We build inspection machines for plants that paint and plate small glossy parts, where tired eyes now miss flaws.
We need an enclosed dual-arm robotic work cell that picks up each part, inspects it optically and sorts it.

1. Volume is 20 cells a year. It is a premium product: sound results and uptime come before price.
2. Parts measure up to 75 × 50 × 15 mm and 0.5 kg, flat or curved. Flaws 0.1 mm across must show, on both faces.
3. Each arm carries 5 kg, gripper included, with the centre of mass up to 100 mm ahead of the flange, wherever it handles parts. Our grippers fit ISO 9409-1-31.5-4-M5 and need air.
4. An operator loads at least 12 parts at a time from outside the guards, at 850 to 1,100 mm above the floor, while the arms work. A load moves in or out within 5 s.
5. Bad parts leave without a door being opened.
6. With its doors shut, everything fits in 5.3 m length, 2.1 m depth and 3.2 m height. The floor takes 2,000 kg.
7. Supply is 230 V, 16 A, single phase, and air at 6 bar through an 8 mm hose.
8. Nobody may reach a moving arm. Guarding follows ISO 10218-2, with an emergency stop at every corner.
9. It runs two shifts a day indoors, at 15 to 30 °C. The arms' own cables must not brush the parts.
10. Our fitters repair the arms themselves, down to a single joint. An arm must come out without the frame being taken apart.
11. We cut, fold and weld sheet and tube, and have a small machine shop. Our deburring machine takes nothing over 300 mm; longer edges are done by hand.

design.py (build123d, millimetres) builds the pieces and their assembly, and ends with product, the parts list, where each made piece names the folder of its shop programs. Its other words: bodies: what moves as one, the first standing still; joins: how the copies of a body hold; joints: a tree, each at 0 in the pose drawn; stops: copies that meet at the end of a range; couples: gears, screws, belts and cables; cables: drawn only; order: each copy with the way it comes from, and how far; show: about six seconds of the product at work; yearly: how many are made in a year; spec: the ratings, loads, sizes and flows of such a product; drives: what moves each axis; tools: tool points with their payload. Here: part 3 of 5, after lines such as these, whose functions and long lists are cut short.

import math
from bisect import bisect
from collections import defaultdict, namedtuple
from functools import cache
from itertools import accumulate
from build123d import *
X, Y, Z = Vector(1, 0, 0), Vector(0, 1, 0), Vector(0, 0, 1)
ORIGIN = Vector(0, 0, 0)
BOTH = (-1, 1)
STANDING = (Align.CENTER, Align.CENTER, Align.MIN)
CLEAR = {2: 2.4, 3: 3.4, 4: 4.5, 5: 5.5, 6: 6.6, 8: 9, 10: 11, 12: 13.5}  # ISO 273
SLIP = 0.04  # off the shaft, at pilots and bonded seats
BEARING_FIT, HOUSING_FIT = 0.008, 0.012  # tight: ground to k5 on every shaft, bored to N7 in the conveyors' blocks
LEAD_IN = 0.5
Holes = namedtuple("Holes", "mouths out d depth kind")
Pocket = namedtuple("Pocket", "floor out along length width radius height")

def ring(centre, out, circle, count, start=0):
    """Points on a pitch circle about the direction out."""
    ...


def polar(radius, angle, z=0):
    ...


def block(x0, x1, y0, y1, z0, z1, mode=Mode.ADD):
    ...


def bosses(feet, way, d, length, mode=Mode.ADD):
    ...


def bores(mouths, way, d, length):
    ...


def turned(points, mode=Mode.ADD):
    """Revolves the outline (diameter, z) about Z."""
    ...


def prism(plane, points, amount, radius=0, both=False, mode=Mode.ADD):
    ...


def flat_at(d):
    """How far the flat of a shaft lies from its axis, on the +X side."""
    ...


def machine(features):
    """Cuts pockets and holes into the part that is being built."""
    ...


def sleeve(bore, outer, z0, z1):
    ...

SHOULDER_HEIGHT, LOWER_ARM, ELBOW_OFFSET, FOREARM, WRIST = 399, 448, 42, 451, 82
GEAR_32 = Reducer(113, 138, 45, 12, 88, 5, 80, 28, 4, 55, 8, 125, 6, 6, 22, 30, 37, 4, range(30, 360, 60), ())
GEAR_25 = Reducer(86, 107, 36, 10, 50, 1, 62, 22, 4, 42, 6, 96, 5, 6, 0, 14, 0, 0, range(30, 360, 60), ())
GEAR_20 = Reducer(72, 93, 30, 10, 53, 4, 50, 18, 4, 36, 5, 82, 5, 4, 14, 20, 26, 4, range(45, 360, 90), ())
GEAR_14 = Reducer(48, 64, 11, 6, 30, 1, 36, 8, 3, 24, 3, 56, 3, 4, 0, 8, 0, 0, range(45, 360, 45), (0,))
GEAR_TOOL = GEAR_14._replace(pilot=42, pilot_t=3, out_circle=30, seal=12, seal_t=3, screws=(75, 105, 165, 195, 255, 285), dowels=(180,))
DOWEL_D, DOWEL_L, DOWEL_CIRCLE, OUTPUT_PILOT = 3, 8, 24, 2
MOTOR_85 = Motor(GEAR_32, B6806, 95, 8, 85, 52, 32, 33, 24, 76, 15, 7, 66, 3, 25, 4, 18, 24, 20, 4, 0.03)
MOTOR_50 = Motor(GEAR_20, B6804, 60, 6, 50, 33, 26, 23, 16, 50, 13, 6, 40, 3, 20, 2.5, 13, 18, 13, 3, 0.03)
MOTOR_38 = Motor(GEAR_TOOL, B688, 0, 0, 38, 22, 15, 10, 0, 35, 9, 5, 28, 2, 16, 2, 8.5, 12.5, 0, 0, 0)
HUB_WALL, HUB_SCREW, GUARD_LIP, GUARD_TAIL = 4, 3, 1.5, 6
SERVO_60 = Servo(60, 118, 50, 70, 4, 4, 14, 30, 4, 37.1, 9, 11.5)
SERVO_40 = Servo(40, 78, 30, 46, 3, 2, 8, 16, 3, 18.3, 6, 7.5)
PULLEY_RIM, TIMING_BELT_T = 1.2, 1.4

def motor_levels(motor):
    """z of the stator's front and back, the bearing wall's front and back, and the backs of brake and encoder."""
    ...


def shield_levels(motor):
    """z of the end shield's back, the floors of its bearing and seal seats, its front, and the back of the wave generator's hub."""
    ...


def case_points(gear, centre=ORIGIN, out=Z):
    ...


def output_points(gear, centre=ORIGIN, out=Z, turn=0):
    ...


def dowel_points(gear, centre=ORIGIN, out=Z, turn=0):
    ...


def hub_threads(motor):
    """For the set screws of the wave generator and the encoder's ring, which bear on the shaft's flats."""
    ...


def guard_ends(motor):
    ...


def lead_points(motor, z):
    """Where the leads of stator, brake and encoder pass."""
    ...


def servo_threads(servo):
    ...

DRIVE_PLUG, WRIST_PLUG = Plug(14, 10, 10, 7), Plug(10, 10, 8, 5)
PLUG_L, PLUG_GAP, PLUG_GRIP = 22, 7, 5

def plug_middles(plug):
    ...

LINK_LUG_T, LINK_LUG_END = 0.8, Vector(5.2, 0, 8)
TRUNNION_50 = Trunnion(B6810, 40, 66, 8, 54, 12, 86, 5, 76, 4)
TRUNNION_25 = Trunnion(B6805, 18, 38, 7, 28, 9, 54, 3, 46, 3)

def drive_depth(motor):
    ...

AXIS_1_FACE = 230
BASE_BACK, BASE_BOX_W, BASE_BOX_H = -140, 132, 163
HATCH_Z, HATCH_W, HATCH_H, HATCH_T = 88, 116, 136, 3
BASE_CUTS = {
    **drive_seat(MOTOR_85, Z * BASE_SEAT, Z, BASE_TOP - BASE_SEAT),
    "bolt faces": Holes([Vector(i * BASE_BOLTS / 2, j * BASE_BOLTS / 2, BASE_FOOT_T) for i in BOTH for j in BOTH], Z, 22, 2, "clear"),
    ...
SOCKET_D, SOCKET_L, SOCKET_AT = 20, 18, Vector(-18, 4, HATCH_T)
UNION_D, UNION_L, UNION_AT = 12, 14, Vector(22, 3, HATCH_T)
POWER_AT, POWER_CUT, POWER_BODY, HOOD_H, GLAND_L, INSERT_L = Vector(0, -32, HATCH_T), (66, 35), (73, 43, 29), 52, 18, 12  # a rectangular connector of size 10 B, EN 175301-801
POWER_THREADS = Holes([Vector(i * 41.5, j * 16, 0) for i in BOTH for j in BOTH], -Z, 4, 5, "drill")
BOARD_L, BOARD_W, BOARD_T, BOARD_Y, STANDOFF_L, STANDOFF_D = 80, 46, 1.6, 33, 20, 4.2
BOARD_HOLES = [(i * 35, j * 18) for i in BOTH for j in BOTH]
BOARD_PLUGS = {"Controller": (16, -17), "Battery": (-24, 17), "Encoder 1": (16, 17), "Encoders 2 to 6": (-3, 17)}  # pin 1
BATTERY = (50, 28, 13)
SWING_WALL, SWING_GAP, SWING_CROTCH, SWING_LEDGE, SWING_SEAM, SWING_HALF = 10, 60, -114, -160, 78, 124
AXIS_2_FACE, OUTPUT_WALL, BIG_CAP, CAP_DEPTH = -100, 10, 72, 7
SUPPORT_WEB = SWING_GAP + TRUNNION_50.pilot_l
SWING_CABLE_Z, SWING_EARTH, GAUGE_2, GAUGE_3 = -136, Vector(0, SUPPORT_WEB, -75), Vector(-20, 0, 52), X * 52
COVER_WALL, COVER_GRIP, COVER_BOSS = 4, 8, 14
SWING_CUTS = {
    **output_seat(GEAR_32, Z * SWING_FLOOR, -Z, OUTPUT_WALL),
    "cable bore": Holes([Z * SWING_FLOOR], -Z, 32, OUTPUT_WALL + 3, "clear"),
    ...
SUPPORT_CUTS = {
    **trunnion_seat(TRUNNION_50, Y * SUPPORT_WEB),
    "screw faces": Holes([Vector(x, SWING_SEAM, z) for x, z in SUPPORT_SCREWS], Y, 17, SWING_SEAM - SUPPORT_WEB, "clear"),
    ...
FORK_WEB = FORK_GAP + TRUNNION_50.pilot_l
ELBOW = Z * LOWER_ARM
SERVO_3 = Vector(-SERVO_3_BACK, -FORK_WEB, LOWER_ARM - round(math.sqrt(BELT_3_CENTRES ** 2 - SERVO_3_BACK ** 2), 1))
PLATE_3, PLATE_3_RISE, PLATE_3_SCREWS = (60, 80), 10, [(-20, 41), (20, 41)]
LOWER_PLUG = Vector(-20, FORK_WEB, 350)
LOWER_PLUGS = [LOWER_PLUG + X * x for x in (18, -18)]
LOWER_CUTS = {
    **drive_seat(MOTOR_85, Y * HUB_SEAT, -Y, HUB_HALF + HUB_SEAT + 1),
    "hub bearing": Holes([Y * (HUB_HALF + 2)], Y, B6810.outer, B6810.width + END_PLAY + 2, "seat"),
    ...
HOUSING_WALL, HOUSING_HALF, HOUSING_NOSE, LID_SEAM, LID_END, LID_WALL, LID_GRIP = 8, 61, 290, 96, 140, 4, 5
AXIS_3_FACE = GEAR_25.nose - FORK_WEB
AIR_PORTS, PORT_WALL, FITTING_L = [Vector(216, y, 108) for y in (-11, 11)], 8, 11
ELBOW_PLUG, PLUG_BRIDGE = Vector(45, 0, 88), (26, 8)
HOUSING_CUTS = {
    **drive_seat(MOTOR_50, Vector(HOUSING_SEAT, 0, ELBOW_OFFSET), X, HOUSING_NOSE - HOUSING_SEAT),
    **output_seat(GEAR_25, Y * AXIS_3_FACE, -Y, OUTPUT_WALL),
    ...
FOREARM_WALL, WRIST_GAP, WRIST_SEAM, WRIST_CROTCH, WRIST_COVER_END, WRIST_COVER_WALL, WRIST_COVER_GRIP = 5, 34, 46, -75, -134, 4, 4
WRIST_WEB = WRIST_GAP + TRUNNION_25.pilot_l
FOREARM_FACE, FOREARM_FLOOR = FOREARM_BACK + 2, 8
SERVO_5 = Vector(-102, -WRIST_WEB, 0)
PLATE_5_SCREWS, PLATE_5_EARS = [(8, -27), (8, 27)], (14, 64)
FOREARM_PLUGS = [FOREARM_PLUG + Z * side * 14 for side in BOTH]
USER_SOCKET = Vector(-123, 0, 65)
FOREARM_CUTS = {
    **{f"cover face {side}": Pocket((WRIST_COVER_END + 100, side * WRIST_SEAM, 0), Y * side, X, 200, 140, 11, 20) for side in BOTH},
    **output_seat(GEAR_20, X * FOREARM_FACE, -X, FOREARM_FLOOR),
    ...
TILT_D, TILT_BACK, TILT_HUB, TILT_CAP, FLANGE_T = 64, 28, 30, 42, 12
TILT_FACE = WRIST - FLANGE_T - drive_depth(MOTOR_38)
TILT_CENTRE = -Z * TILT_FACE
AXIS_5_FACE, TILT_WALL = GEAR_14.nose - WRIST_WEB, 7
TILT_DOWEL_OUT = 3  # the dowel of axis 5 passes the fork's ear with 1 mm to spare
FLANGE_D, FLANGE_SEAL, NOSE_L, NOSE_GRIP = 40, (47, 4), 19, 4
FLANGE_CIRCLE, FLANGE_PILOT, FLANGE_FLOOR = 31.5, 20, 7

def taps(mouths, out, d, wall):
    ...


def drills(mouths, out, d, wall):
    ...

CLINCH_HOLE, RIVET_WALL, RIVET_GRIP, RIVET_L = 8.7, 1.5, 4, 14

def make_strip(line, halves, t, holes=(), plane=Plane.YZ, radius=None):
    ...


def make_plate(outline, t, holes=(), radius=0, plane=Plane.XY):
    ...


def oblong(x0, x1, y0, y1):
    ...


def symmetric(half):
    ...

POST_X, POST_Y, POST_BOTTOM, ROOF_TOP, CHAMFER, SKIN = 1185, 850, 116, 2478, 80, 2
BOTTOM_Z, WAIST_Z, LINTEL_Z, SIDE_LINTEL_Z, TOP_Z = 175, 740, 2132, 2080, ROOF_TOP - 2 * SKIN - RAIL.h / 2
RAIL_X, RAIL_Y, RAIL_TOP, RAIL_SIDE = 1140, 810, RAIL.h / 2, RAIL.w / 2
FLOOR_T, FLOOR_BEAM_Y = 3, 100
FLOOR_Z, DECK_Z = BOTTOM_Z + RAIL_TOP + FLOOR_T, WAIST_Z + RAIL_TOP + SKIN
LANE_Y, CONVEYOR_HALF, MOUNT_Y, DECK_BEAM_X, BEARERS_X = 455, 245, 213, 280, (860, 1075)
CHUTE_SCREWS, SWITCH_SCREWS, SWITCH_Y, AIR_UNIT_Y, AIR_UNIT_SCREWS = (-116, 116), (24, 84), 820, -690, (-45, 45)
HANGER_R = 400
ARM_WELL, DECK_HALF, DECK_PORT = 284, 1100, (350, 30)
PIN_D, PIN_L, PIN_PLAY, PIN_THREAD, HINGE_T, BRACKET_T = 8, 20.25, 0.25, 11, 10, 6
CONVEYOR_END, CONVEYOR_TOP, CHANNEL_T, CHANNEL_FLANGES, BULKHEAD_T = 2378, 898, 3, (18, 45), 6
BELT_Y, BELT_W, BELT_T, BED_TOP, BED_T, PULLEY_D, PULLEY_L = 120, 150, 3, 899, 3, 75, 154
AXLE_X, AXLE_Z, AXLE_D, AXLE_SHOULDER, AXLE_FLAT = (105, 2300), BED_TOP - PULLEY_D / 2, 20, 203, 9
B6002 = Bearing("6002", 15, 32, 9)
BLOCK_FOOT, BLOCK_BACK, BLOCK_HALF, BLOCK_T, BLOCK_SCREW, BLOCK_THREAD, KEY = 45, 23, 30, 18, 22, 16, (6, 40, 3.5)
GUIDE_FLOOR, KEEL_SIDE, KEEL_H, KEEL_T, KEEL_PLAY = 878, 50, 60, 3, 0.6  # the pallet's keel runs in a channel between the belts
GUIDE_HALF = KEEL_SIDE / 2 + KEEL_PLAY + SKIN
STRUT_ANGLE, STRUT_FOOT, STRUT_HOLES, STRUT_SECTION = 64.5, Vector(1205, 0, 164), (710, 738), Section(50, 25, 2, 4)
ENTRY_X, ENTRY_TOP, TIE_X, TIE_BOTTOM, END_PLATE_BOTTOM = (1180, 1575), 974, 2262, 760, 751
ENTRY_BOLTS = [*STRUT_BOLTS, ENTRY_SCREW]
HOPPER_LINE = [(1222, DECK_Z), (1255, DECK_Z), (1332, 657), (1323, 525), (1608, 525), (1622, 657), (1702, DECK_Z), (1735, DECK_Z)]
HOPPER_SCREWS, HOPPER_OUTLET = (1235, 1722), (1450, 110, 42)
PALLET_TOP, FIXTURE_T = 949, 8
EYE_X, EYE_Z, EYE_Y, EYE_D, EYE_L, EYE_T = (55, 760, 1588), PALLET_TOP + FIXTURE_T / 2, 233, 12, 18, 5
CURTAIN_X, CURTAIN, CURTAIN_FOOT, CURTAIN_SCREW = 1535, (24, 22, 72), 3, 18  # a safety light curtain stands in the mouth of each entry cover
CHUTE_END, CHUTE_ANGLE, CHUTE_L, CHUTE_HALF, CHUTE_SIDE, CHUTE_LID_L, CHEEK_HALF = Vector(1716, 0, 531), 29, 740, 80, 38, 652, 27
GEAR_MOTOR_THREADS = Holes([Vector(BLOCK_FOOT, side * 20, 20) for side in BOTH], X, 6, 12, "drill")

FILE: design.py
BLOCK_CUTS = [Holes([ORIGIN], -Z, B6002.outer - HOUSING_FIT, B6002.width, "seat"), Holes([Z * B6002.width], -Z, B6002.outer - 4, BLOCK_T - B6002.width + 0.5, "clear"),
              Holes([Vector(-BLOCK_BACK, side * BLOCK_SCREW, BLOCK_T / 2) for side in BOTH], -X, 7, BLOCK_BACK + BLOCK_FOOT - BLOCK_THREAD, "counterbore"),  # the take-up screws run on into these
              taps([(BLOCK_FOOT, side * BLOCK_SCREW, BLOCK_T / 2) for side in BOTH], X, 6, BLOCK_THREAD)]
BLOCK_BOX = (-BLOCK_BACK, BLOCK_FOOT, -BLOCK_HALF, BLOCK_HALF, 0, BLOCK_T)
LEDGE = (100, 42)


def make_block_ledge():
    """A tail bearing block slides on it."""
    return make_plate(oblong(-LEDGE[0], 0, -LEDGE[1] / 2, LEDGE[1] / 2), BULKHEAD_T)


def make_bearing_block():
    with BuildPart() as part:
        block(*BLOCK_BOX)
        machine(BLOCK_CUTS)
    return part.part


AXLE_CUTS = [*[Pocket((AXLE_FLAT, 0, side * BELT_Y), X, Z, 20, 30, 5.5, 2) for side in BOTH], Pocket(X * (AXLE_D / 2 - KEY[2]), X, Z, KEY[1], KEY[0], 2.9, KEY[2])]  # DIN 6885


def make_axle():
    end, journal = AXLE_SHOULDER + B6002.width, B6002.bore + BEARING_FIT
    half = [(0, end), (journal - 1, end), (journal, end - LEAD_IN), (journal, AXLE_SHOULDER), (AXLE_D - 1, AXLE_SHOULDER), (AXLE_D, AXLE_SHOULDER - LEAD_IN)]  # bright bar, h9
    with BuildPart() as part:
        turned([*half, *[(d, -z) for d, z in half[::-1]]])
        machine(AXLE_CUTS)
    return part.part


def make_key():
    return make_plate(oblong(-KEY[0] / 2, KEY[0] / 2, -KEY[1] / 2, KEY[1] / 2), KEY[0], radius=2.9, plane=Plane.YZ.offset(AXLE_D / 2 - KEY[2]))


PULLEY_HOLES = [taps([X * PULLEY_D / 2], X, 8, (PULLEY_D - AXLE_D) / 2)]
PULLEY_CROWN = 0.8  # on the diameter; it keeps the belt in the middle


def make_belt_pulley():
    half = [(AXLE_D, PULLEY_L / 2), (PULLEY_D - PULLEY_CROWN - 2, PULLEY_L / 2), (PULLEY_D - PULLEY_CROWN, PULLEY_L / 2 - 1), (PULLEY_D, PULLEY_L / 4)]
    with BuildPart() as part:
        turned([*half, *[(d, -z) for d, z in half[::-1]]])
        machine(PULLEY_HOLES)
    return part.part


def make_gear_motor():
    """A worm gear motor that rides on the axle, which lies along Y"""
    with BuildPart() as part:
        block(-34, BLOCK_FOOT, -30, 30, -58, 33)
        fillet(part.edges().filter_by(Axis.Y).group_by(Axis.X)[0], 20)
        bosses([(BLOCK_FOOT, 0, -31)], X, 54, 120)
        bores([-Y * 30], Y, 32.1, 60)
        machine([GEAR_MOTOR_THREADS])
    return part.part


def make_gear_motor_sleeve():
    half = BELT_Y - PULLEY_L / 2
    with BuildPart() as part:
        add(sleeve(AXLE_D, 32, -half, half))
        block(0, AXLE_D / 2 + 2.8, -KEY[0] / 2, KEY[0] / 2, -half, half, Mode.SUBTRACT)
    return part.part


def make_entry_cover():
    half = CONVEYOR_HALF + SKIN
    holes = [drills([p + Y * side * half for p in ENTRY_BOLTS], Y * side, 7, SKIN) for side in BOTH]
    return make_strip([(half, DECK_Z), (half, ENTRY_TOP), (-half, ENTRY_TOP), (-half, DECK_Z)], (ENTRY_X[1] - ENTRY_X[0]) / 2, SKIN, holes, Plane.YZ.offset(sum(ENTRY_X) / 2))


LUG_HOLES = [taps([(STRUT_FOOT.X, STRUT_FOOT.Z, BRACKET_T)], Z, 6, BRACKET_T)]
EYE_HOLES = [Holes([Vector(0, EYE_Z, EYE_T)], Z, EYE_D, EYE_T + 2.5, "fine tap")]


def make_strut_lug():
    return make_plate(oblong(RAIL_X + RAIL_SIDE, STRUT_FOOT.X + 18, STRUT_FOOT.Z - 16, STRUT_FOOT.Z + 16), BRACKET_T, LUG_HOLES)


def make_eye_bracket():
    tab = [(3, CONVEYOR_TOP - CHANNEL_T), (3, CONVEYOR_TOP)]
    return make_plate(symmetric([*tab, (12, CONVEYOR_TOP), (12, CONVEYOR_TOP + 3), (6, CONVEYOR_TOP + 9), (6, EYE_Z - 16), (11, EYE_Z - 10), (11, EYE_Z + 11)]), EYE_T, EYE_HOLES)


def make_photo_eye():
    with BuildPart() as part:
        turned([(0, 7), (16, 7), (18, 5), (18, 0), (EYE_D, 0), (EYE_D, -EYE_L), (0, -EYE_L)])
    return part.part


def make_light_curtain():
    """Sender or receiver; it looks along -Y."""
    width, depth, high = CURTAIN
    with BuildPart() as part:
        block(-width / 2, width / 2, 6 - depth, 6, 0, high)
        block(-CURTAIN_SCREW - 5, CURTAIN_SCREW + 5, -6, 6, 0, CURTAIN_FOOT)
        bores([X * side * CURTAIN_SCREW for side in BOTH], Z, CLEAR[3], CURTAIN_FOOT)
    return part.part


def make_hopper_wall():
    holes = [drills([(x, side * MOUNT_Y, DECK_Z) for x in HOPPER_SCREWS for side in BOTH], Z, 7, SKIN), drills([(HOPPER_OUTLET[0], 0, HOPPER_LINE[3][1])], Z, HOPPER_OUTLET[1] - 4, SKIN)]
    return make_strip(HOPPER_LINE[::-1], CONVEYOR_HALF - SKIN, SKIN, holes, Plane.XZ)


def make_hopper_side():
    slots = [Pocket((x, DECK_Z - 8, -1), Z, X, 86, 7, 3, SKIN + 2) for x in (1360, 1608)]
    edges = [(Vector(*a, -1), Vector(*b, -1)) for a, b in (HOPPER_LINE[2:4], HOPPER_LINE[4:6])]
    seams = [Pocket((a + b) / 2 + Z.cross(b - a).normalized() * 4, Z, (b - a).normalized(), 116, 3, 1.4, SKIN + 2) for a, b in edges]
    with BuildPart() as part:
        with BuildSketch():
            Polygon(*HOPPER_LINE[1:-1], align=None)
            offset(amount=SKIN, kind=Kind.INTERSECTION)
            split(bisect_by=Plane.XZ.offset(1 - DECK_Z))
        extrude(amount=SKIN)
        machine([*slots, *seams])
    return part.part


def make_chute():
    return make_strip([(-CHUTE_HALF, CHUTE_SIDE), (-CHUTE_HALF, 0), (CHUTE_HALF, 0), (CHUTE_HALF, CHUTE_SIDE)], CHUTE_L / 2, SKIN, plane=Plane.YZ.offset(-CHUTE_L / 2))


def make_chute_lid():
    """Closes the chute to a tunnel too low for a forearm."""
    return make_plate(oblong(-CHUTE_LID_L, 0, -CHUTE_HALF, CHUTE_HALF), SKIN, plane=Plane.XY.offset(CHUTE_SIDE))


def make_chute_apron():
    """Fills the guard's notch under the chute."""
    x = RAIL_X + CHEEK_HALF
    top = math.floor(CHUTE_END.Z + (CHUTE_END.X - x) * math.tan(math.radians(CHUTE_ANGLE)))
    return make_plate(oblong(-CHUTE_HALF, CHUTE_HALF, DECK_Z + 1, top), SKIN, plane=Plane.YZ.offset(x - SKIN))


def make_chute_cheek():
    foot = CHUTE_SCREWS[1]
    return make_strip([(CHUTE_HALF, 92), (CHUTE_HALF, 0), (foot + 18, 0)], CHEEK_HALF, BRACKET_T, [drills([(0, foot, BRACKET_T)], Z, CLEAR[8], BRACKET_T)], radius=9)


PALLET_X, PALLET_HALF, PALLET_T, FIXTURE_HALF, NEST, NEST_DEPTH, NEST_PITCH = (4, 1095), 150, 3, 212, (84, 60, 11), 6, (120, 100)
PALLET_STROKE = AXLE_X[1] - PALLET_X[1]
# The long plate comes out to be loaded. The short one stays under cover: the arms set parts down there, to turn them over or pass them on.
FIXTURES = {"Long fixture plate": (775, 520), "Short fixture plate": (130, 250)}  # middle, length


def fixture_screws(piece):
    middle, length = FIXTURES[piece]
    return [Vector(middle + side * (length / 2 - 30), 0, PALLET_TOP) for side in BOTH]


def make_pallet():
    holes = [drills([p for piece in FIXTURES for p in fixture_screws(piece)], Z, CLEAR[5], PALLET_T)]
    line = symmetric([(PALLET_HALF - 22, BED_TOP + BELT_T), (PALLET_HALF, BED_TOP + BELT_T), (PALLET_HALF, PALLET_TOP)])
    return make_strip(line, (PALLET_X[1] - PALLET_X[0]) / 2, PALLET_T, holes, Plane.YZ.offset(sum(PALLET_X) / 2))


KEEL_PLATE = "Long fixture plate"  # its screws hold the keel too
KEEL_X, KEEL_HOLES = (515, 1035), [drills([(p.X, 0, 0) for p in fixture_screws(KEEL_PLATE)], -Z, CLEAR[5], KEEL_T)]


def make_pallet_keel():
    """A length of channel section, drawn on its back."""
    half = KEEL_SIDE / 2
    return make_plate(symmetric([(half, 0), (half, KEEL_H), (half - KEEL_T, KEEL_H), (half - KEEL_T, KEEL_T)]), KEEL_X[1] - KEEL_X[0], KEEL_HOLES, plane=Plane.YZ.offset(KEEL_X[0]))


def make_pallet_stop():
    """Stands across the guide channel, level with the belts; the keel's end meets it."""
    half, floor = GUIDE_HALF - SKIN, GUIDE_FLOOR + SKIN
    return make_plate(symmetric([(half - 3, floor), (half, floor + 3), (half, BED_TOP + BELT_T)]), BULKHEAD_T, plane=Plane.YZ)


def nests(piece):
    middle, length = FIXTURES[piece]
    return [Pocket(spot.position + (middle, 0, PALLET_TOP + FIXTURE_T - NEST_DEPTH), Z, X, *NEST, NEST_DEPTH) for spot in GridLocations(*NEST_PITCH, length // NEST_PITCH[0], 4).local_locations]


def make_fixture_plate(piece):
    middle, length = FIXTURES[piece]
    with BuildPart() as part:
        with BuildSketch(Plane((middle, 0, PALLET_TOP))):
            RectangleRounded(length, 2 * FIXTURE_HALF, 20)
        extrude(amount=FIXTURE_T)
        bores(fixture_screws(piece), Z, 6, FIXTURE_T)
        machine(nests(piece))
    return part.part


# ---------------------------------------------------------------- Optical head: three like shells; this one faces +X
RIM_Z, HEAD_TOP, SHELL_T, HEAD_CORNER, SEAM_FLANGE, SEAM_ANGLE, SHELL_HALF = 1492, 2200, 2.9, 490, 42, 15, 420
CORNER = polar(HEAD_CORNER, 60)
SEAM_WAY, SEAM_OUT = polar(1, SEAM_ANGLE - 90), polar(1, SEAM_ANGLE)
CROWN_END = CORNER + SEAM_WAY * SEAM_FLANGE
CROWN_R = CROWN_END.Y / SEAM_OUT.Y
CROWN_CENTRE = CROWN_END - SEAM_OUT * CROWN_R
FLARE = [((230, 1512), 0), ((352, 1544), 14), ((352, 1690), 300), ((455, 1918), 600), ((678, 2240), 0)]  # corners (x, z) and their radii
PAD_HALF, PAD_DRAFT, PAD_EDGE, PANEL_RISE, PANEL_RAMP, PANEL_CORNER, PANEL_HALF = 381, 5, 14, 7, 30, 30, [(169, 1643), (215, 1970)]
BAR, BAR_BOTTOM, RIM_PLATE_T, CARRIER_T, HANGER_D = 30, 1501, 5, 10, 30
SEAM_SCREW_Z = (1571, 1841, 2108)
BAR_R = HEAD_CORNER - (SHELL_T + BAR / 2) * math.sqrt(2)
SHELL_HOLES = [drills([(p.X, side * p.Y, z) for p in [CORNER + SEAM_WAY * (SHELL_T + BAR / 2)] for z in SEAM_SCREW_Z], polar(1, side * SEAM_ANGLE), 6, SHELL_T) for side in BOTH]
BAR_HOLES = [*[Holes([out * (BAR / 2) + Z * z for z in SEAM_SCREW_Z], out, 5, 9, "tap") for out in (X, Y)],
             Holes([Z * BAR_BOTTOM], -Z, 8, 19, "tap"), Holes([Z * HEAD_TOP], Z, 8, 18, "tap")]
DOME_R, DOME_T, RING_RISE, RING_T, RING_CIRCLE, CAMERA_TILT, PORT_D = 258, 3.2, 60, 5, 556, 9, 50
BAFFLE_BORE, BAFFLE_STEP = 46, 2  # through it a camera sees the whole of a part that fills a nest
DOME_CUT = 20  # the dome ends this far above its equator, for draft
DOME_SEAT, DOME_TRIM = DOME_R + DOME_T + 0.05, 0.1  # room for the formed wall and the trimmed edge
DOME_CENTRE = Z * (BAR_BOTTOM - DOME_CUT)
DOME_SCREWS = ring(ORIGIN, Z, RING_CIRCLE, 3, 60)
CAMERA_WAYS = [Z.rotate(Axis.Y, side * CAMERA_TILT) for side in BOTH]
DOME_HOLES = [drills([way * (DOME_R + DOME_T)], way, PORT_D, DOME_T + 1) for way in CAMERA_WAYS]
CAMERA_RANGE, PROJECTOR_RANGE, PROJECTOR_WAY, OPTIC_HALF = 540, 690, Z.rotate(Axis.Y, 34), 22

def shell_body(inset, margin=0):
    """All that lies behind the shell's outer face, or inset from it."""
    axis, (back, _), (front, top) = Axis(CROWN_CENTRE, Z), FLARE[0][0], FLARE[-1][0]

    def flare(grow):
        with BuildPart() as swept:
            with BuildSketch(Plane.XZ) as side:
                Polygon(*[p for p, _ in FLARE], (front, top + 40), (back - 100, top + 40), (back - 100, FLARE[0][0][1]), align=None)
                for corner, radius in FLARE[1:-1]:
                    fillet(side.vertices().sort_by_distance(corner)[0], radius)
                if grow:
                    offset(amount=grow, kind=Kind.INTERSECTION)
            revolve(side.sketch.rotate(axis, -20), axis, 40)
        return swept.part

    with BuildPart() as pad:
        add(flare(-inset))
        lean = math.tan(math.radians(PAD_DRAFT))
        half = [(x, PAD_HALF - inset - (x - CROWN_END.X) * lean) for x in (back - 30, front + 20)]
        prism(Plane.XY, [*[(x, -y) for x, y in half], *half[::-1]], HEAD_TOP + 25, mode=Mode.INTERSECT)
        fillet([e for e in pad.edges() if abs(e.center().Y) > 300 and e.center().X > back - 20 and e.center().Z < HEAD_TOP], PAD_EDGE - 2 - inset)
    with BuildPart() as panel:
        add(flare(PANEL_RISE - inset))
        face, rims = flare(0), []
        for grow, rise, x in ((PANEL_RAMP / 2, -1, back + 20), (-PANEL_RAMP / 2, PANEL_RISE + 1, front)):
            outline = Wire.make_polygon([(0, y, z) for y, z in symmetric(PANEL_HALF)]).offset_2d(PANEL_CORNER)
            spots = [outline @ (k / 120) + X.cross(outline % (k / 120)) * grow for k in range(120)]
            hits = [max(face.find_intersection_points(Axis(spot, X)), key=lambda hit: hit[0].X) for spot in spots]
            rims += [[Vector(x, p.Y, p.Z) for p in spots], [p + normal * (rise - inset) for p, normal in hits]][::1 if grow > 0 else -1]
        add(Solid.make_loft([Wire([Edge.make_spline(rim, periodic=True, parameters=list(range(121)))]) for rim in rims], ruled=True), mode=Mode.INTERSECT)
    with BuildPart() as part:
        tip, end = CORNER - SEAM_WAY * 40 - SEAM_OUT * inset, CROWN_END - SEAM_OUT * inset
        with BuildSketch():
            with BuildLine():
                ThreePointArc((end.X, -end.Y), (CROWN_CENTRE.X + CROWN_R - inset, 0), (end.X, end.Y))
                Polyline((end.X, end.Y), (tip.X, tip.Y), (back - 40, tip.Y), (back - 40, -tip.Y), (tip.X, -tip.Y), (end.X, -end.Y))
            make_face()
        extrude(amount=HEAD_TOP + 25, dir=Z)
        add(pad.part)
        crown = [face for face in part.faces().filter_by(GeomType.CYLINDER) if face.bounding_box().min.Z < 1][0]
        fillet([edge for edge in crown.edges() if abs(edge.center().Y) < PAD_HALF + 4 and RIM_Z < edge.center().Z < HEAD_TOP], 5 + inset)
        add(panel.part)
        block(back - 10 - inset, front, -SHELL_HALF - margin, SHELL_HALF + margin, RIM_Z - margin, HEAD_TOP - 1 + margin, Mode.INTERSECT)
    return part.part


def make_head_shell():
    with BuildPart() as part:
        add(shell_body(0))
        add(shell_body(SHELL_T, 15), mode=Mode.SUBTRACT)
        machine(SHELL_HOLES)
    return part.part


def make_corner_bar():
    return make_plate(oblong(-BAR / 2, BAR / 2, -BAR / 2, BAR / 2), HEAD_TOP - BAR_BOTTOM, BAR_HOLES, plane=Plane.XY.offset(BAR_BOTTOM))


RIM_PLATE_HOLES = [taps([p + Z * RIM_PLATE_T for p in DOME_SCREWS], Z, 5, RIM_PLATE_T)]


def make_rim_plate():
    with BuildPart() as part:
        with BuildSketch():
            Circle(HEAD_CORNER - 10)
            for angle in (0, 120, 240):
                with Locations(polar(CROWN_CENTRE.X, angle)):
                    Circle(CROWN_R - SHELL_T - 1.5, mode=Mode.INTERSECT)
            Circle(DOME_R - 4, mode=Mode.SUBTRACT)
            with PolarLocations(BAR_R, 3, 60):
                Circle(CLEAR[8] / 2, mode=Mode.SUBTRACT)
        extrude(amount=RIM_PLATE_T)
        machine(RIM_PLATE_HOLES)
    return part.part


def make_dome():
    with BuildPart() as part:
        Sphere(DOME_R + DOME_T, rotation=(0, 0, 90))
        Sphere(DOME_R, rotation=(0, 0, 90), mode=Mode.SUBTRACT)
        split(bisect_by=Plane.XY.offset(DOME_CUT + DOME_TRIM))
        machine(DOME_HOLES)
    return part.part


def make_dome_ring():
    with BuildPart() as part:
        add(sleeve(2 * math.sqrt(DOME_SEAT ** 2 - RING_RISE ** 2), RING_CIRCLE + 24, 0, RING_T))
        bores(DOME_SCREWS, Z, CLEAR[5], RING_T)
    return part.part


def make_port_baffle():
    """Stepped rings that shrink the port's dark spot."""
    seat, d = math.sqrt(DOME_SEAT ** 2 - PORT_D ** 2 / 4), PORT_D - 0.2
    steps = [(BAFFLE_BORE + BAFFLE_STEP * (k + up), seat - 4 + 8 * (k + 1)) for k in range(3) for up in (0, 1)]
    with BuildPart() as part:
        turned([(BAFFLE_BORE, seat - 4), *steps, (steps[-1][0], seat + 28), (PORT_D + 8, seat + 28), (PORT_D + 8, seat), (d, seat), (d, seat - 4)])
    return part.part


# Cameras and projectors look along -Z and are held by two screws in their +Y side.
OPTIC_THREADS = Holes([Vector(0, OPTIC_HALF, z) for z in (-15, 15)], Y, 4, 8, "drill")
CRADLE_T, CRADLE_SCREW_Y = 3, OPTIC_HALF + 28
CRADLES = {"Camera bracket": (CAMERA_WAYS, CAMERA_RANGE, 0, 115), "Projector cradle": ([PROJECTOR_WAY], PROJECTOR_RANGE, 386, 50)}  # ways, range, middle, half width


def make_camera():
    with BuildPart() as part:
        Box(2 * OPTIC_HALF, 2 * OPTIC_HALF, 60)
        chamfer(part.edges().filter_by(Axis.Z), 3)
        turned([(0, -30), (30, -30), (30, -36), (42, -36), (42, -92), (36, -92), (36, -88), (0, -88)])  # C-mount lens
        machine([OPTIC_THREADS])
    return part.part


def make_projector():
    with BuildPart() as part:
        Box(110, 2 * OPTIC_HALF, 120)
        fillet(part.edges().filter_by(Axis.Y), 8)
        turned([(0, -60), (38, -60), (42, -90), (36, -90), (36, -86), (0, -86)])
        machine([OPTIC_THREADS])
    return part.part


def cradle_screws(piece):
    _, _, middle, half = CRADLES[piece]
    return [Vector(middle + side * (half - 15), CRADLE_SCREW_Y, HEAD_TOP) for side in BOTH]


def make_cradle(piece):
    ways, reach, middle, half = CRADLES[piece]
    spots = [DOME_CENTRE + way * (reach + p.Z) + Y * OPTIC_HALF for way in ways for p in OPTIC_THREADS.mouths]
    line = [(CRADLE_SCREW_Y + 14, HEAD_TOP), (OPTIC_HALF, HEAD_TOP), (OPTIC_HALF, round(spots[0].Z) - 20)]
    return make_strip(line, half, CRADLE_T, [drills(spots, -Y, CLEAR[4], CRADLE_T), drills(cradle_screws(piece), Z, 7, CRADLE_T)], Plane.YZ.offset(middle))


CARRIER_PORT = (0, -80)
TRIGGER_AT, TRIGGER_BOX, TRIGGER_SCREWS = Vector(0, -260, HEAD_TOP + CARRIER_T), (100, 70, 36), [X * side * 60 for side in BOTH]
CARRIER_HOLES = [taps([*cradle_screws("Camera bracket"), *[p.rotate(Axis.Z, angle) for angle in (0, 120, 240) for p in cradle_screws("Projector cradle")],
                       *[TRIGGER_AT + p - Z * CARRIER_T for p in TRIGGER_SCREWS]], -Z, 6, CARRIER_T)]


def make_trigger_box():
    """Feeds the cameras and projectors, and fires each frame on its pattern"""
    with BuildPart() as part:
        Box(*TRIGGER_BOX, align=STANDING)
        Box(TRIGGER_BOX[0] + 40, TRIGGER_BOX[1], CRADLE_T, align=STANDING)
        bores(TRIGGER_SCREWS, Z, CLEAR[6], CRADLE_T)
    return part.part


def make_carrier():
    lobe = [Vector(270, -400), Vector(615, -352), Vector(655, 0), Vector(615, 352), Vector(270, 400), polar(HEAD_CORNER + 4, 60)]
    outline = [tuple(p.rotate(Axis.Z, angle))[:2] for angle in (0, 120, 240) for p in lobe]
    holes = [drills(ring(Z * HEAD_TOP, Z, 2 * BAR_R, 3, 60), -Z, 10, CARRIER_T), drills(ring(Z * HEAD_TOP, Z, 2 * HANGER_R, 3, 60), -Z, CLEAR[10], CARRIER_T),
             drills([(*CARRIER_PORT, HEAD_TOP)], -Z, 110, CARRIER_T)]
    return make_plate(outline, CARRIER_T, [*CARRIER_HOLES, *holes], plane=Plane.XY.offset(HEAD_TOP))


HANGER_L = TOP_Z - RAIL_TOP - HEAD_TOP - CARRIER_T
HANGER_HOLES = [Holes([ORIGIN], -Z, 10, 24, "tap"), Holes([Z * HANGER_L], Z, 10, 24, "tap")]


def make_hanger():
    with BuildPart() as part:
        Cylinder(HANGER_D / 2, HANGER_L, align=STANDING)
        machine(HANGER_HOLES)
    return part.part


# ---------------------------------------------------------------- Electrics in the cabinet
CASE_X, CASE_Y, CASE_W, CASE_D, CONTROLLER_H, COMPUTER_H = 520, -450, 440, 440, 310, 177
CASE_SCREWS = [Vector(i * (CASE_W / 2 + 13), j * 180, 0) for i in BOTH for j in BOTH]
FLOOR_HOLES = [drills([p + (side * CASE_X, CASE_Y, FLOOR_T) for side in BOTH for p in CASE_SCREWS], Z, CLINCH_HOLE, FLOOR_T)]
BACKPLATE_Y, BACKPLATE_HALF, BACKPLATE_H, BACKPLATE_T, DIN_Z, DIN_SCREWS = 210, 460, 380, 3, 230, (-440, 0, 440)
# width, height, depth, and the places along the rail
RAIL_DEVICES = {"Terminal block": (60, 60, 45, [400]), "Breaker block": (108, 86, 70, [313]), "Contactor": (45, 78, 86, [233, 185]), "Power supply": (85, 125, 125, [116]),
                "Optics supply": (40, 125, 114, [48]), "Fuse block": (42, 90, 75, [2]), "Belt driver": (23, 100, 110, [-36, -64, -92, -120]), "Safety controller": (68, 100, 115, [-180]),
                "Logic controller": (110, 100, 75, [-280]), "Network switch": (45, 110, 90, [-375])}


def make_floor():
    return make_plate(oblong(-DECK_HALF, DECK_HALF, -RAIL_Y + 8, -FLOOR_BEAM_Y - 10), FLOOR_T, FLOOR_HOLES)


def make_case(height):
    with BuildPart() as part:
        Box(CASE_W, CASE_D, height, align=STANDING)
        Box(CASE_W + 50, CASE_D, 3, align=STANDING)
        with Locations((-90, -CASE_D / 2, height / 2)), GridLocations(18, 0, 10, 1):
            Box(8, 6, height - 60, mode=Mode.SUBTRACT)
        bores(CASE_SCREWS, Z, 7, 3)
    return part.part


def make_backplate():
    feet = drills([p + Z * BACKPLATE_T for p in CASE_SCREWS if p.Y > 0], Z, 7, BACKPLATE_T)
    return make_strip([(BACKPLATE_Y, BACKPLATE_H), (BACKPLATE_Y, BACKPLATE_T), (BACKPLATE_Y - 70, BACKPLATE_T)], BACKPLATE_HALF, BACKPLATE_T, [drills([(x, BACKPLATE_Y, DIN_Z) for x in DIN_SCREWS], -Y, CLEAR[5], BACKPLATE_T), feet])


def make_din_rail():
    """EN 60715, 35 x 7.5"""
    half = [(13.5, 0), (13.5, 6.5), (17.5, 6.5), (17.5, 7.5), (12.5, 7.5), (12.5, 1)]
    return make_plate(symmetric(half), 900, [drills([(x, 0, 1) for x in DIN_SCREWS], Z, CLEAR[5], 1)], plane=Plane.YZ.offset(-450))


def make_rail_device(piece):
    width, height, depth, _ = RAIL_DEVICES[piece]
    half = [(17.5, 7.5), (17.5, 6.5), (16, 6.5), (16, 4), (height / 2, 4), (height / 2, 0.7 * depth), (height / 2 - 14, 0.7 * depth), (height / 2 - 14, depth)]
    return make_plate(symmetric(half), width, plane=Plane.YZ.offset(-width / 2))


# ================================================================ LAYOUT: where each copy goes, in the order of assembly
PLACES, BODIES = defaultdict(list), defaultdict(list, frame=[])
STEPS, JOINS, JOINTS, STOPS, COUPLES, DRIVES, TOOLS, CABLES = [[]], [], [], [], [], [], [], []


def at(origin, out=Z, along=None):
    return Plane(Vector(origin), along or (Y if abs(out.X) > 0.9 else X - out * out.X), out).location


def point(frame, p=ORIGIN):
    return [round(v, 3) for v in (frame * Pos(Vector(p))).position]


def heading(frame, way=Z):
    return [round(v, 6) for v in ((frame * Pos(Vector(way))).position - frame.position).normalized()]


def copy(piece, place, body="frame"):
    PLACES[piece].append(place)
    BODIES[body].append(f"{piece}-{len(PLACES[piece])}")
    return BODIES[body][-1]


def fit(names, frame, way=Z, travel=60):
    STEPS[-1].append({"put": names, "from": heading(frame, way), "travel": travel})
    return names


def put(piece, place, body="frame", way=Z, travel=60):
    """One copy, brought in along a direction of its own."""
    return fit([copy(piece, place, body)], place, way, travel)[0]


def screws(piece, frame, points, out, grip=0, body="frame", sunk=0):
    # Cap screws are of class 12.9. Those of the arms, the conveyors and the hinges, and all set screws, go in with threadlocker, which has no join
    return fit([copy(piece, frame * at(Vector(p) + out * grip, out), body) for p in points], frame, out, int(piece.rpartition("x")[2]) + 2 + sunk)


def comes_by(*path):
    """The last step takes several moves, listed from its place outward."""
    STEPS[-1][-1] = {"put": STEPS[-1][-1]["put"], "path": [list(move) for move in path]}


def join(how, first, *others):
    JOINS.extend([first, other, how] for other in others)


def begin_group():
    STEPS.append([])


def end_group(name, frame, way=Z, travel=100, path=None):
    steps = STEPS.pop()
    STEPS[-1].append({"group": name, "steps": steps})
    STEPS[-1].append({"put": ["@" + name], **({"path": path} if path else {"from": heading(frame, way), "travel": travel})})


def hinge(name, on, moves, frame, way=Z, **more):
    JOINTS.append({"name": name, "type": "hinge", "on": on, "moves": moves, "at": point(frame), "axis": heading(frame, way), **more})


def via(body, frame, *stations):
    return [[body, point(frame, p), heading(frame, way)] for p, way in stations]


def cable(d, *runs, finish="black rubber"):
    CABLES.append({"d": d, "finish": finish, "through": [station for run in runs for station in run]})


def fit_bearing(bearing, place, inner_body, outer_body, way=Z):
    return fit([copy(f"Inner ring {bearing.name}", place, inner_body), copy(f"Outer ring {bearing.name}", place, outer_body)], place, way)


def fit_reducer(size, place, case_body, output_body, input_body, way=Z):
    return fit([copy(f"Reducer {size} case", place, case_body), copy(f"Reducer {size} flexspline", place, output_body), copy(f"Reducer {size} wave generator", place, input_body)], place, way, 90)


def fit_trunnion(t, frame, seat, ear_body, link_body):
    """The bearing is pressed on at the bench, by its inner ring; the outer one floats in the link."""
    place = frame * at(seat, Y)
    begin_group()
    trunnion = put(f"Trunnion {t.bearing.bore}", place, ear_body)
    join("press", trunnion, fit_bearing(t.bearing, place * Pos(Z * (-t.reach - t.bearing.width)), ear_body, link_body, -Z)[0])
    end_group(f"{link_body} trunnion", place)
    screws(f"Screw M{t.screw}x{2 * t.screw + 4}", place, ring(ORIGIN, Z, t.circle, 3), Z, t.flange_t, ear_body)


# ---------------------------------------------------------------- Arms
Rating = namedtuple("Rating", "range speed ratio rated peak")
AXES = {1: Rating([-170, 170], 288, 100, 178, 433), 2: Rating([-100, 130], 240, 100, 178, 433), 3: Rating([-200, 70], 300, 100, 87, 204),
        4: Rating([-270, 270], 400, 50, 25, 73), 5: Rating([-130, 130], 405, 80, 10, 30), 6: Rating([-400, 400], 600, 80, 5.6, 16)}
# These ranges are the arm's own. Inside the cell, the controllers' safe zones keep the arms off the deck, the head, the panes and each other
AXIS_1_TURN = {"left": 0, "right": -90}


def drive(side, n, motor, wave, flexspline, sign=-1):
    rating = AXES[n]
    COUPLES.append({"follows": f"{side} input {n}", "drive": f"{side} axis {n}", "ratio": sign * rating.ratio, "between": [wave, flexspline], "unit": True})
    DRIVES.append({"joint": f"{side} axis {n}", "by": motor, "rated": rating.rated, "peak": rating.peak, "speed": rating.speed, "brake": True})


def fit_dowels(gear, face, holder, body, depth=DOWEL_L / 2, way=Z):
    """depth: how far they reach into the reducer's output."""
    for p in dowel_points(gear):
        join("press", holder, put("Dowel 3x8", face * Pos(p - Z * depth), body, way))


def fit_frameless_drive(side, n, motor, size, place, housing, body, output_body, sign=-1, turn=0):
    """Motor, brake, encoder and reducer, built into their housing. Brake, encoder, end shield and reducer come off again by their screws."""
    gear, spin, tag, keyed = motor.gear, f"{side} input {n}", motor.stator, place * Rot(0, 0, 90)
    face = place * Pos(Z * (gear.nose + gear.flange_t))
    _, _, wall, _, _, tail = motor_levels(motor)
    shield_back, seal_back, *_ = shield_levels(motor)
    wave_screw, ring_screw = (keyed * at((flat_at(gear.shaft) - SLIP / 2 + HUB_WALL, 0, thread.mouths[0].Z), X) for thread in hub_threads(motor))
    stator = put(f"Stator {tag}", place, body)
    begin_group()
    shaft = put(f"Rotor shaft {tag}", keyed, spin)
    rotor = put(f"Rotor {tag}", place, spin, Z, 70)
    rear, front = (fit_bearing(motor.bearing, place * Pos(Z * z), spin, body, way) for z, way in ((wall - motor.bearing.width, -Z), (shield_back, Z)))
    join("press", shaft, rear[0], front[0])
    end_group(f"{side} rotor {n}", place)
    if motor.bond:
        join("glue", housing, rear[1])  # the wave spring holds it on its lip while the compound cures
    put(f"Wave spring {motor.bearing.outer}", place, body)
    begin_group()
    shield = put(f"End shield {tag}", place, body)
    join("press", put(f"Shaft seal {gear.shaft}", place * Pos(Z * seal_back), body, -Z), shield)  # a fitting sleeve takes its lip over the flat
    end_group(f"{side} end shield {n}", place)
    fit([copy(f"Brake disc {tag}", keyed, spin), copy(f"Brake {tag}", place, body)], place, -Z, 70)
    fit([copy(f"Encoder ring {tag}", keyed, spin), copy(f"Encoder {tag}", place, body)], place, -Z, 70)
    screws(f"Screw M{motor.screw}x{motor.screw_l}", place, ring(Z * tail, Z, motor.circle, 3), -Z, -motor.screw - 0.5, body)
    put("Set screw M3x4", ring_screw, spin, travel=40)
    wave = put(f"Reducer {size} wave generator", keyed, spin)
    put("Set screw M3x4", wave_screw, spin, travel=40)
    if motor.hollow:
        join("press", put(f"Shaft seal {gear.hollow}", place * Pos(Z * motor.nose), spin), wave)
    begin_group()
    flexspline = fit([copy(f"Reducer {size} case", face, body), copy(f"Reducer {size} flexspline", face * Rot(0, 0, turn), output_body)], face)[1]
    fit_dowels(gear, face, flexspline, output_body)
    if motor.hollow:
        guard = put(f"Guard tube {gear.hollow}", place, output_body, -Z)
        join("glue", flexspline, guard)
    end_group(f"{side} reducer {n}", place, travel=130)
    if n in (1, 4):
        join("press", put(f"End bush {gear.hollow}", place * Pos(Z * guard_ends(motor)[0]), output_body, -Z), guard)
    join("glue", housing, stator)
    join("glue", shaft, rotor)
    hinge(spin, body, spin, place)
    drive(side, n, [stator, rotor], wave, flexspline, sign)


def fit_drive_unit(side, n, motor, size, face, body, output_body, screw, sign=-1, turn=0):
    gear = motor.gear
    place = face * Pos(-Z * (gear.nose + gear.flange_t))
    begin_group()
    fit_frameless_drive(side, n, motor, size, place, put(f"Motor housing {motor.stator}", place, body), body, output_body, sign, turn)
    end_group(f"{side} drive {n}", place, Z, 140)
    screws(screw, face, case_points(gear), Z, -gear.nose, body)
    return place


def fit_belt_drive(side, n, servo, plate, plate_screws, screw, frame, seat, centre, body, wave, flexspline):
    """A servo motor on its slotted plate, with the belt to the reducer's input."""
    place, gear_place, spin, tag = frame * at(seat, -Y), frame * at(centre, -Y), f"{side} motor {n}", servo.square
    begin_group()
    motor = fit([copy(f"Servo {tag}", place, body), copy(f"Servo {tag} rotor", place, spin)], place)
    put(plate, place, body)
    screws(f"Screw M{servo.screw}x10", place, servo_threads(servo).mouths, Z, servo.plate_t, body)
    end_group(f"{side} servo {n}", place, Z, servo.length + 30)
    screws(screw, place, plate_screws, Z, servo.plate_t, body)
    pulleys, length = [], 2 * servo.screw - 2
    for shaft, turning in ((place, spin), (gear_place, f"{side} input {n}")):
        hub = shaft * Pos(Z * servo.pulley_at)
        pulleys.append(put(f"Timing pulley {tag}", hub, turning))
        put(f"Set screw M{servo.screw}x{length}", hub * at((flat_at(servo.shaft) + length, 0, servo.belt / 2 + PULLEY_RIM), X), turning, travel=12)
    belt = copy(f"Timing belt {tag}", frame * at(centre, -Y, (seat - centre).normalized()) * Pos(Z * (servo.pulley_at + PULLEY_RIM)), body)
    STEPS[-1].append({"put": [belt], "in_place": "wound"})  # it slides on with its two pulleys, and the motor's slots tension it
    hinge(f"{side} input {n}", body, f"{side} input {n}", gear_place, -Z)
    hinge(spin, body, spin, place, -Z)
    drive(side, n, motor, wave, flexspline)
    COUPLES.append({"follows": spin, "drive": f"{side} input {n}", "between": pulleys, "belt": belt})


def motor_leads(motor, place, body):
    """The first stretch of the stator's, the brake's and the encoder's lead, out to the motor's tail."""
    _, stator_back, _, _, brake_back, tail = motor_levels(motor)
    return [via(body, place, (lead_points(motor, z)[k], -Z), (lead_points(motor, tail - 1)[k], -Z)) for k, z in enumerate((stator_back, brake_back, tail))]


LEAD_COLOURS, HOSE, EARTH = ("orange rubber", "black rubber", "green rubber"), "#4aa3df rubber", "#9acd32 rubber"


def loose_leads(motor, k, *runs):
    """The small motors have three phase wires and two brake wires, in ETFE for 600 V, and one encoder cable."""
    count = 3 - k
    for shift in ring(ORIGIN, Vector(0, 1, 1), 0.6 * motor.lead * (count > 1), count, 45):
        stations = [[body, [round(v, 3) for v in Vector(p) + shift], way] for run in runs for body, p, way in run]
        cable(motor.lead * (0.4 if count > 1 else 1), stations, finish=LEAD_COLOURS[k])


def hatch_place(base):
    return base * at((BASE_BACK, 0, HATCH_Z), -X, -Y)


def air_union(base):
    return hatch_place(base) * Pos(UNION_AT)


def power_plug(base):
    return hatch_place(base) * Pos(POWER_AT + Z * POWER_BODY[2])

def fit_arm(side, base):
    swing, lower, upper, fore, tilt, flange = (f"{side} {link}" for link in ("swing", "lower arm", "elbow housing", "forearm", "tilt", "flange"))
    swung = base * Rot(0, 0, AXIS_1_TURN[side])
    shoulder = swung * Pos(Z * SHOULDER_HEIGHT)
    elbow = shoulder * Pos(ELBOW)
    wrist = elbow * Pos(FOREARM, 0, ELBOW_OFFSET)
    nose = wrist * at(X * TILT_FACE, X, -Z)
    faces = {1: swung * Pos(Z * AXIS_1_FACE), 2: shoulder * at(Y * AXIS_2_FACE, -Y), 3: elbow * at(Y * AXIS_3_FACE, Y), 4: wrist * at(X * FOREARM_FACE, X),
             5: wrist * at(Y * AXIS_5_FACE, Y), 6: nose * Pos(Z * drive_depth(MOTOR_38))}
    for n, on, moves in zip(AXES, ("frame", swing, lower, upper, fore, tilt), (swing, lower, upper, fore, tilt, flange)):
        hinge(f"{side} axis {n}", on, moves, faces[n], -Z if n == 2 else Z, range=[end - AXIS_1_TURN[side] * (n == 1) for end in AXES[n].range])

    put("Base", base)
    motor_1 = fit_drive_unit(side, 1, MOTOR_85, 32, base * Pos(Z * AXIS_1_FACE), "frame", swing, "Screw M6x30", turn=AXIS_1_TURN[side])
    swing_housing = put("Swing housing", shoulder, swing)
    screws("Screw M8x20", faces[1], output_points(GEAR_32), Z, OUTPUT_WALL, swing)
    join("press", put("Sealing cap 72", shoulder * Pos(Z * SWING_CROTCH), swing, Z, 20), swing_housing)

    begin_group()
    put("Lower arm", shoulder, lower)
    motor_2 = fit_drive_unit(side, 2, MOTOR_85, 32, faces[2], lower, swing, "Screw M6x30", 1)
    end_group(lower, shoulder, Y, 200)
    screws("Screw M8x20", faces[2], output_points(GEAR_32), Z, OUTPUT_WALL, swing)
    join("press", put("Sealing cap 72", shoulder * at(-Y * (SWING_HALF - 1), -Y), swing), swing_housing)
    join("press", swing_housing, *fit([copy("Dowel 6x16", shoulder * at(p - Y * 9, Y), swing) for p in SWING_CUTS["dowels"].mouths], shoulder, Y))
    put("Side support", shoulder, swing, Y)
    screws("Screw M8x20", shoulder, SUPPORT_CUTS["screws"].mouths, Y, 0, swing)
    fit_trunnion(TRUNNION_50, shoulder, Y * SUPPORT_WEB, swing, lower)

    put("Elbow housing", elbow, upper, Z, 180)
    _, flexspline, wave = fit_reducer(25, faces[3], lower, upper, f"{side} input 3", -Z)
    screws("Screw M5x18", shoulder, LOWER_CUTS["reducer screws"].mouths, -Y, GEAR_25.flange_t, lower)
    screws("Screw M6x20", faces[3], output_points(GEAR_25), Z, OUTPUT_WALL, upper)
    fit_trunnion(TRUNNION_50, elbow, Y * FORK_WEB, lower, upper)
    fit_belt_drive(side, 3, SERVO_60, "Elbow motor plate", PLATE_3_SCREWS, "Screw M5x12", shoulder, SERVO_3, ELBOW - Y * FORK_WEB, lower, wave, flexspline)

    air_port = elbow * at(AIR_PORTS[1] - Z * PORT_WALL, -Z)
    put("Air fitting", air_port, upper)
    comes_by(-Z * 10, Vector(heading(elbow, -X)) * 130, Z * 60)
    motor_4 = fit_drive_unit(side, 4, MOTOR_50, 20, faces[4], upper, fore, "Screw M5x25")
    forearm = put("Forearm", wrist, fore, X)
    screws("Screw M5x16", faces[4], output_points(GEAR_20), Z, FOREARM_FLOOR, fore)
    join("press", put("Sealing cap 47", wrist * at(X * WRIST_CROTCH, X), fore), forearm)

    begin_group()
    tilt_housing = put("Tilt housing", nose, tilt)
    fit_dowels(GEAR_14, faces[5], tilt_housing, tilt, TILT_DOWEL_OUT, -Z)  # pressed in while the bare housing lies on the anvil; the reducer slips over it
    fit_frameless_drive(side, 6, MOTOR_38, "14T", nose, tilt_housing, tilt, flange)
    ring_place = nose * Pos(Z * GEAR_TOOL.flange_t)
    nose_ring = put("Nose ring", ring_place, tilt)
    screws("Screw M3x16", ring_place, case_points(GEAR_TOOL), Z, NOSE_GRIP, tilt)
    join("press", put("Shaft seal 40", ring_place * at(Z * NOSE_L, -Z), tilt, -Z), nose_ring)
    TOOLS.append({"on": put("Tool flange", faces[6], flange), "at": point(wrist, X * WRIST), "payload_kg": 5})  # bare: each family of parts has a gripper of its own
    screws("Screw M3x12", faces[6], output_points(GEAR_TOOL), Z, FLANGE_FLOOR, flange)
    join("press", put("Sealing cap 42", nose * at(TILT_CENTRE - Z * TILT_BACK, -Z), tilt), tilt_housing)
    end_group(tilt, wrist, X)
    _, flexspline, wave = fit_reducer(14, faces[5], fore, tilt, f"{side} input 5", -Z)
    screws("Screw M3x12", wrist, FOREARM_CUTS["reducer screws"].mouths, -Y, GEAR_14.flange_t, fore)
    screws("Screw M3x12", faces[5], output_points(GEAR_14), Z, TILT_WALL, tilt)
    lugs = {swing: shoulder * at(SWING_EARTH, Y, -Z), tilt: wrist * at(Y * (AXIS_5_FACE + TILT_WALL), Y, -X)}
    for body, place in lugs.items():
        put("Link earth lug", place, body, travel=80)
        screws("Screw M3x6", place, [ORIGIN], Z, LINK_LUG_T, body)
    fit_trunnion(TRUNNION_25, wrist, Y * WRIST_WEB, fore, tilt)
    fit_belt_drive(side, 5, SERVO_40, "Wrist motor plate", PLATE_5_SCREWS, "Screw M3x10", wrist, SERVO_5, -Y * WRIST_WEB, fore, wave, flexspline)

    sockets = {**{n: (DRIVE_PLUG, shoulder * at(p, Y), lower) for n, p in enumerate(LOWER_PLUGS, 2)}, 4: (DRIVE_PLUG, elbow * at(ELBOW_PLUG, Z, Y), upper),
               **{n: (WRIST_PLUG, wrist * at(p, Y, -Z), fore) for n, p in enumerate(FOREARM_PLUGS, 5)}}
    for plug, place, body in sockets.values():
        put("Harness plug" if plug is DRIVE_PLUG else "Wrist plug", place, body)
        screws("Screw M3x12", place, [ORIGIN], Z, PLUG_GRIP, body)
    put("Round socket", wrist * Pos(USER_SOCKET), fore)
    fit([copy("Air plug", elbow * Pos(p), upper) for p in AIR_PORTS], elbow)
    for cover, frame, turn, holes, body, screw, grip in (
            ("Swing cover", shoulder, 0, SUPPORT_CUTS["cover screws"], swing, "Screw M4x16", COVER_GRIP),
            ("Cable cover", shoulder, 0, LOWER_CUTS["cover screws 1"], lower, "Screw M4x16", COVER_GRIP),
            ("Belt cover", shoulder, 0, LOWER_CUTS["cover screws -1"], lower, "Screw M4x16", COVER_GRIP),
            ("Housing lid", elbow, 0, HOUSING_CUTS["lid screws"], upper, "Screw M4x12", LID_GRIP),
            ("Wrist cover", wrist, 0, FOREARM_CUTS["cover screws 1"], fore, "Screw M3x10", WRIST_COVER_GRIP),
            ("Wrist cover", wrist, 180, FOREARM_CUTS["cover screws 1"], fore, "Screw M3x10", WRIST_COVER_GRIP)):
        put(cover, frame * Rot(turn, 0, 0), body, holes.out)
        screws(screw, frame * Rot(turn, 0, 0), holes.mouths, holes.out, grip, body)

    hatch = hatch_place(base)
    board = hatch * at((0, BOARD_Y, HATCH_T - STANDOFF_L), -Z)
    begin_group()
    plate = put("Base hatch", hatch)
    join("press", plate, *fit([copy("Standoff M3x20", board * Pos(x, y, -STANDOFF_L)) for x, y in BOARD_HOLES], hatch))
    put("Power socket", hatch * Pos(POWER_AT))
    screws("Button screw M4x8", hatch * Pos(POWER_AT), POWER_THREADS.mouths, -Z, HATCH_T)
    put("Round socket", hatch * Pos(SOCKET_AT))
    put("Air union", air_union(base))
    join("glue", plate, put("Battery", hatch * Pos(0, BOARD_Y), way=-Z))  # it pulls off a glued hook-and-loop pad
    put("Encoder board", board)
    screws("Screw M3x8", board, BOARD_HOLES, Z, BOARD_T)
    end_group(f"{side} hatch", hatch)
    screws("Screw M4x10", base, BASE_CUTS["hatch screws"].mouths, -X, HATCH_T)

    # The harness: a sleeve with the earth core, the phases and brake pairs of axes 2 to 6 and the customer's lines; beside it the encoder bus and the air tube
    # It is drawn from plug to plug; the cores of the later drives run past each plug unbroken
    def plug_end(n, k, edge, way, own=False):
        """At drive n's power (0) or encoder (1) plug, on the edge toward the base (1) or the tool (-1), going in (1) or out (-1). own: the drive's leads, in the socket."""
        plug, place, body = sockets[n]
        return via(body, place, ((plug_middles(plug)[k], edge * PLUG_L / 2, 0.65 * plug.foot if own else plug.foot + plug.high / 2), -Y * edge * way))

    inlet, signals = (Vector(BASE_BACK - HATCH_T + depth, -p.X, HATCH_Z + p.Y) for p, depth in ((POWER_AT, INSERT_L), (SOCKET_AT, 8)))
    plugs = {name: Vector(x + 3, y, BOARD_T + 5.5) for name, (x, y) in BOARD_PLUGS.items()}

    def through_shoulder(x, in_tube=None):
        in_tube = in_tube or (x, 0)
        return (via("frame", base, ((*in_tube, 90), Z)) + via("frame", swung, ((*in_tube, 200), Z))
                + via(swing, shoulder, ((*in_tube, -164), Z), ((x, 28, SWING_CABLE_Z), Y), ((x, 72, SWING_CABLE_Z), Y), ((x, 100, -108), Z), ((x - 14, 102, -68), Z), ((x, 103, -28), Z), ((x, 75, 0), -Y))
                + via(lower, shoulder, ((x, 64, 0), -Y), ((x, 36, 28), Z), ((x - 20, 34, 110), Z), ((x - 20, 34, 180), Z), ((x - 20, 84, 288), Z)))

    cable(9, via("frame", base, (inlet, X), ((-40, 0, inlet.Z), X)), through_shoulder(2.5), plug_end(2, 0, 1, 1))
    cable(2.5, via("frame", base, (inlet - Y * 28, X), ((-36, -7, inlet.Z), X)), through_shoulder(9.5, (0, -7))[:6], via(swing, lugs[swing], (LINK_LUG_END, -Z)), finish=EARTH)
    cable(5, via("frame", board, (plugs["Encoders 2 to 6"], Z)), via("frame", base, ((-75, 0, 86), (1, 0, -1)), ((-35, 0, 67), X)), through_shoulder(-4.6), plug_end(3, 1, 1, 1), finish="green rubber")
    cable(5, via("frame", base, (signals, X), (signals + (36, 0, 0), X), (signals + (58, 0, 23), Z)), via("frame", board, (plugs["Controller"], -Z)), finish="green rubber")
    for k, colour in enumerate(("red rubber", "black rubber")):
        y = 8 + 3 * k
        cable(1.4, via("frame", board, ((-BATTERY[0] / 2, y, -10), -X), ((-43, y, 0), Z), ((-33, y + 4, 15), X), (plugs["Battery"] + X * (2 * k - 3), -Z)), finish=colour)
    ends = [*[via("frame", base, (inlet + Y * y, -X)) for y in (24, 16)], via("frame", board, (plugs["Encoder 1"], -Z))]
    for k, (run, end) in enumerate(zip(motor_leads(MOTOR_85, motor_1, "frame"), ends)):
        cable(MOTOR_85.lead, run, via("frame", base, (lead_points(MOTOR_85, 82)[k] - X * 18, -X)), end, finish=LEAD_COLOURS[k])
    for k, (run, p) in enumerate(zip(motor_leads(MOTOR_85, motor_2, lower), ring(ORIGIN, -Y, MOTOR_85.circle, 3, 60))):
        x, y = LOWER_PLUG.X + (9.5, -9.5, 13.5)[k], 38 + 3 * (k == 2)
        cable(MOTOR_85.lead, run, via(lower, shoulder, (p + (0, y, 12), Z), ((x, 34, 110), Z), ((x, 34, 180), Z), ((x, 79, 288), Z)), plug_end(2, k // 2, 1, 1, True), finish=LEAD_COLOURS[k])
    for k, (x, colour) in enumerate(zip((-20, -8), LEAD_COLOURS[::2])):
        cable(5, via(lower, shoulder, (SERVO_3 + (x, SERVO_60.length, 0), Y), ((x - 22, 82, 292), Z)), plug_end(3, k, 1, 1, True), finish=colour)
        cable(3, via(fore, wrist, (SERVO_5 + (6, SERVO_40.length, -6 - 8 * k), Y), ((-85, 48, -6 - 12 * k), X)), plug_end(5, k, 1, 1, True), finish=colour)
        for n, d in ((2, 5), (5, 3)):
            plug, place, body = sockets[n]
            bight = (plug_middles(plug)[k] - (place.position - sockets[n + 1][1].position).length / 2, -PLUG_L / 2 - 4 * d, plug.foot + plug.high / 2)
            cable(d, plug_end(n, k, -1, -1), via(body, place, (bight, -X)), plug_end(n + 1, k, -1, 1), finish=LEAD_COLOURS[k + 1])

    def over_elbow(x):
        return via(lower, shoulder, ((x - 12, 96, 395), Z), ((x, 101, LOWER_ARM - 22), Z), ((x, 79, LOWER_ARM), -Y)) + via(upper, elbow, ((x, 45, 0), -Y))

    for k, (d, x, z) in enumerate(((6, 2, -1.8), (3, -4.5, 3))):
        y = plug_middles(DRIVE_PLUG)[k]
        cable(d + 1, plug_end(2 + k, k, -1, -1), over_elbow(x), via(upper, elbow, ((-12, y / 2, 55), Z)), plug_end(4, k, 1, 1), finish=LEAD_COLOURS[k + 1])
        cable(d, plug_end(4, k, -1, -1), via(upper, elbow, ((160, 0, ELBOW_OFFSET + z), X), ((270, 0, ELBOW_OFFSET + z), X)),
              via(fore, wrist, ((-151, 0, z), X), ((-131, 20, z), Y), ((-131, 29, z), Y), ((-112, 48, z), X)), plug_end(5 + k, k, 1, 1), finish=LEAD_COLOURS[k + 1])
    cable(4, via("frame", air_union(base), (-Z * UNION_L, -Z), (-Z * 32, -Z)), via("frame", base, ((-32, 6, 66), X)), through_shoulder(-9.5, (-2.5, 6)),
          via(lower, shoulder, (LOWER_PLUG + (-10, 22, 0), Z)), over_elbow(-11), via(upper, elbow, ((34, 0, 14), (3, 0, 1)), ((130, 11, 75), X), ((202, 11, 75), X)),
          via(upper, air_port, (Z * FITTING_L, -Z)), finish=HOSE)
    cable(3, via(fore, wrist, (USER_SOCKET - Z * 8, -Z), ((-130, 6, 28), -Z), ((-131, 29, 8), Y), ((-112, 49, 9), X)), plug_end(6, 0, 1, 1))  # the customer socket's insert is 12 across, and clips out
    for k, (run, p) in enumerate(zip(motor_leads(MOTOR_50, motor_4, upper), ring((165, 0, ELBOW_OFFSET), X, MOTOR_50.circle, 3, 60))):
        loose_leads(MOTOR_50, k, plug_end(4, k // 2, -1, -1, True), via(upper, elbow, (p, X)), backwards(run))

    def into_tilt(z):
        return via(fore, wrist, ((-12, 53, z), X), ((-3, 44, z), -Y)) + via(tilt, wrist, ((-3, 26, z), -Y))

    for k, (run, p) in enumerate(zip(motor_leads(MOTOR_38, nose, tilt), lead_points(MOTOR_38, 0))):
        loose_leads(MOTOR_38, k, plug_end(6, k // 2, -1, -1, True), into_tilt((-3, 3, 0)[k]), via(tilt, wrist, ((7, p.Y, -p.X), X)), backwards(run))
    cable(1.6, plug_end(6, 0, -1, -1, True), into_tilt(5.5), via(tilt, lugs[tilt], (LINK_LUG_END, -Z)), finish=EARTH)


def backwards(run):
    return [[body, p, [-v for v in way]] for body, p, way in run[::-1]]


# ---------------------------------------------------------------- Frame
CELL = Location()
FACES = {"front": CELL, "rear": Rot(0, 0, 180)}  # in each of these, -Y points out of the cell
ENDS = {"right": Rot(0, 0, 90), "left": Rot(0, 0, -90)}
POSTS = [Pos(i * POST_X, j * POST_Y) * Rot(0, 0, math.degrees(math.atan2(j, i))) for i in BOTH for j in BOTH]  # +X points out
LANES = {f"{face} {end}": Pos(0, lane * LANE_Y) * Rot(0, 0, turn) for face, lane in zip(FACES, BOTH) for end, turn in (("left", 180), ("right", 0))}
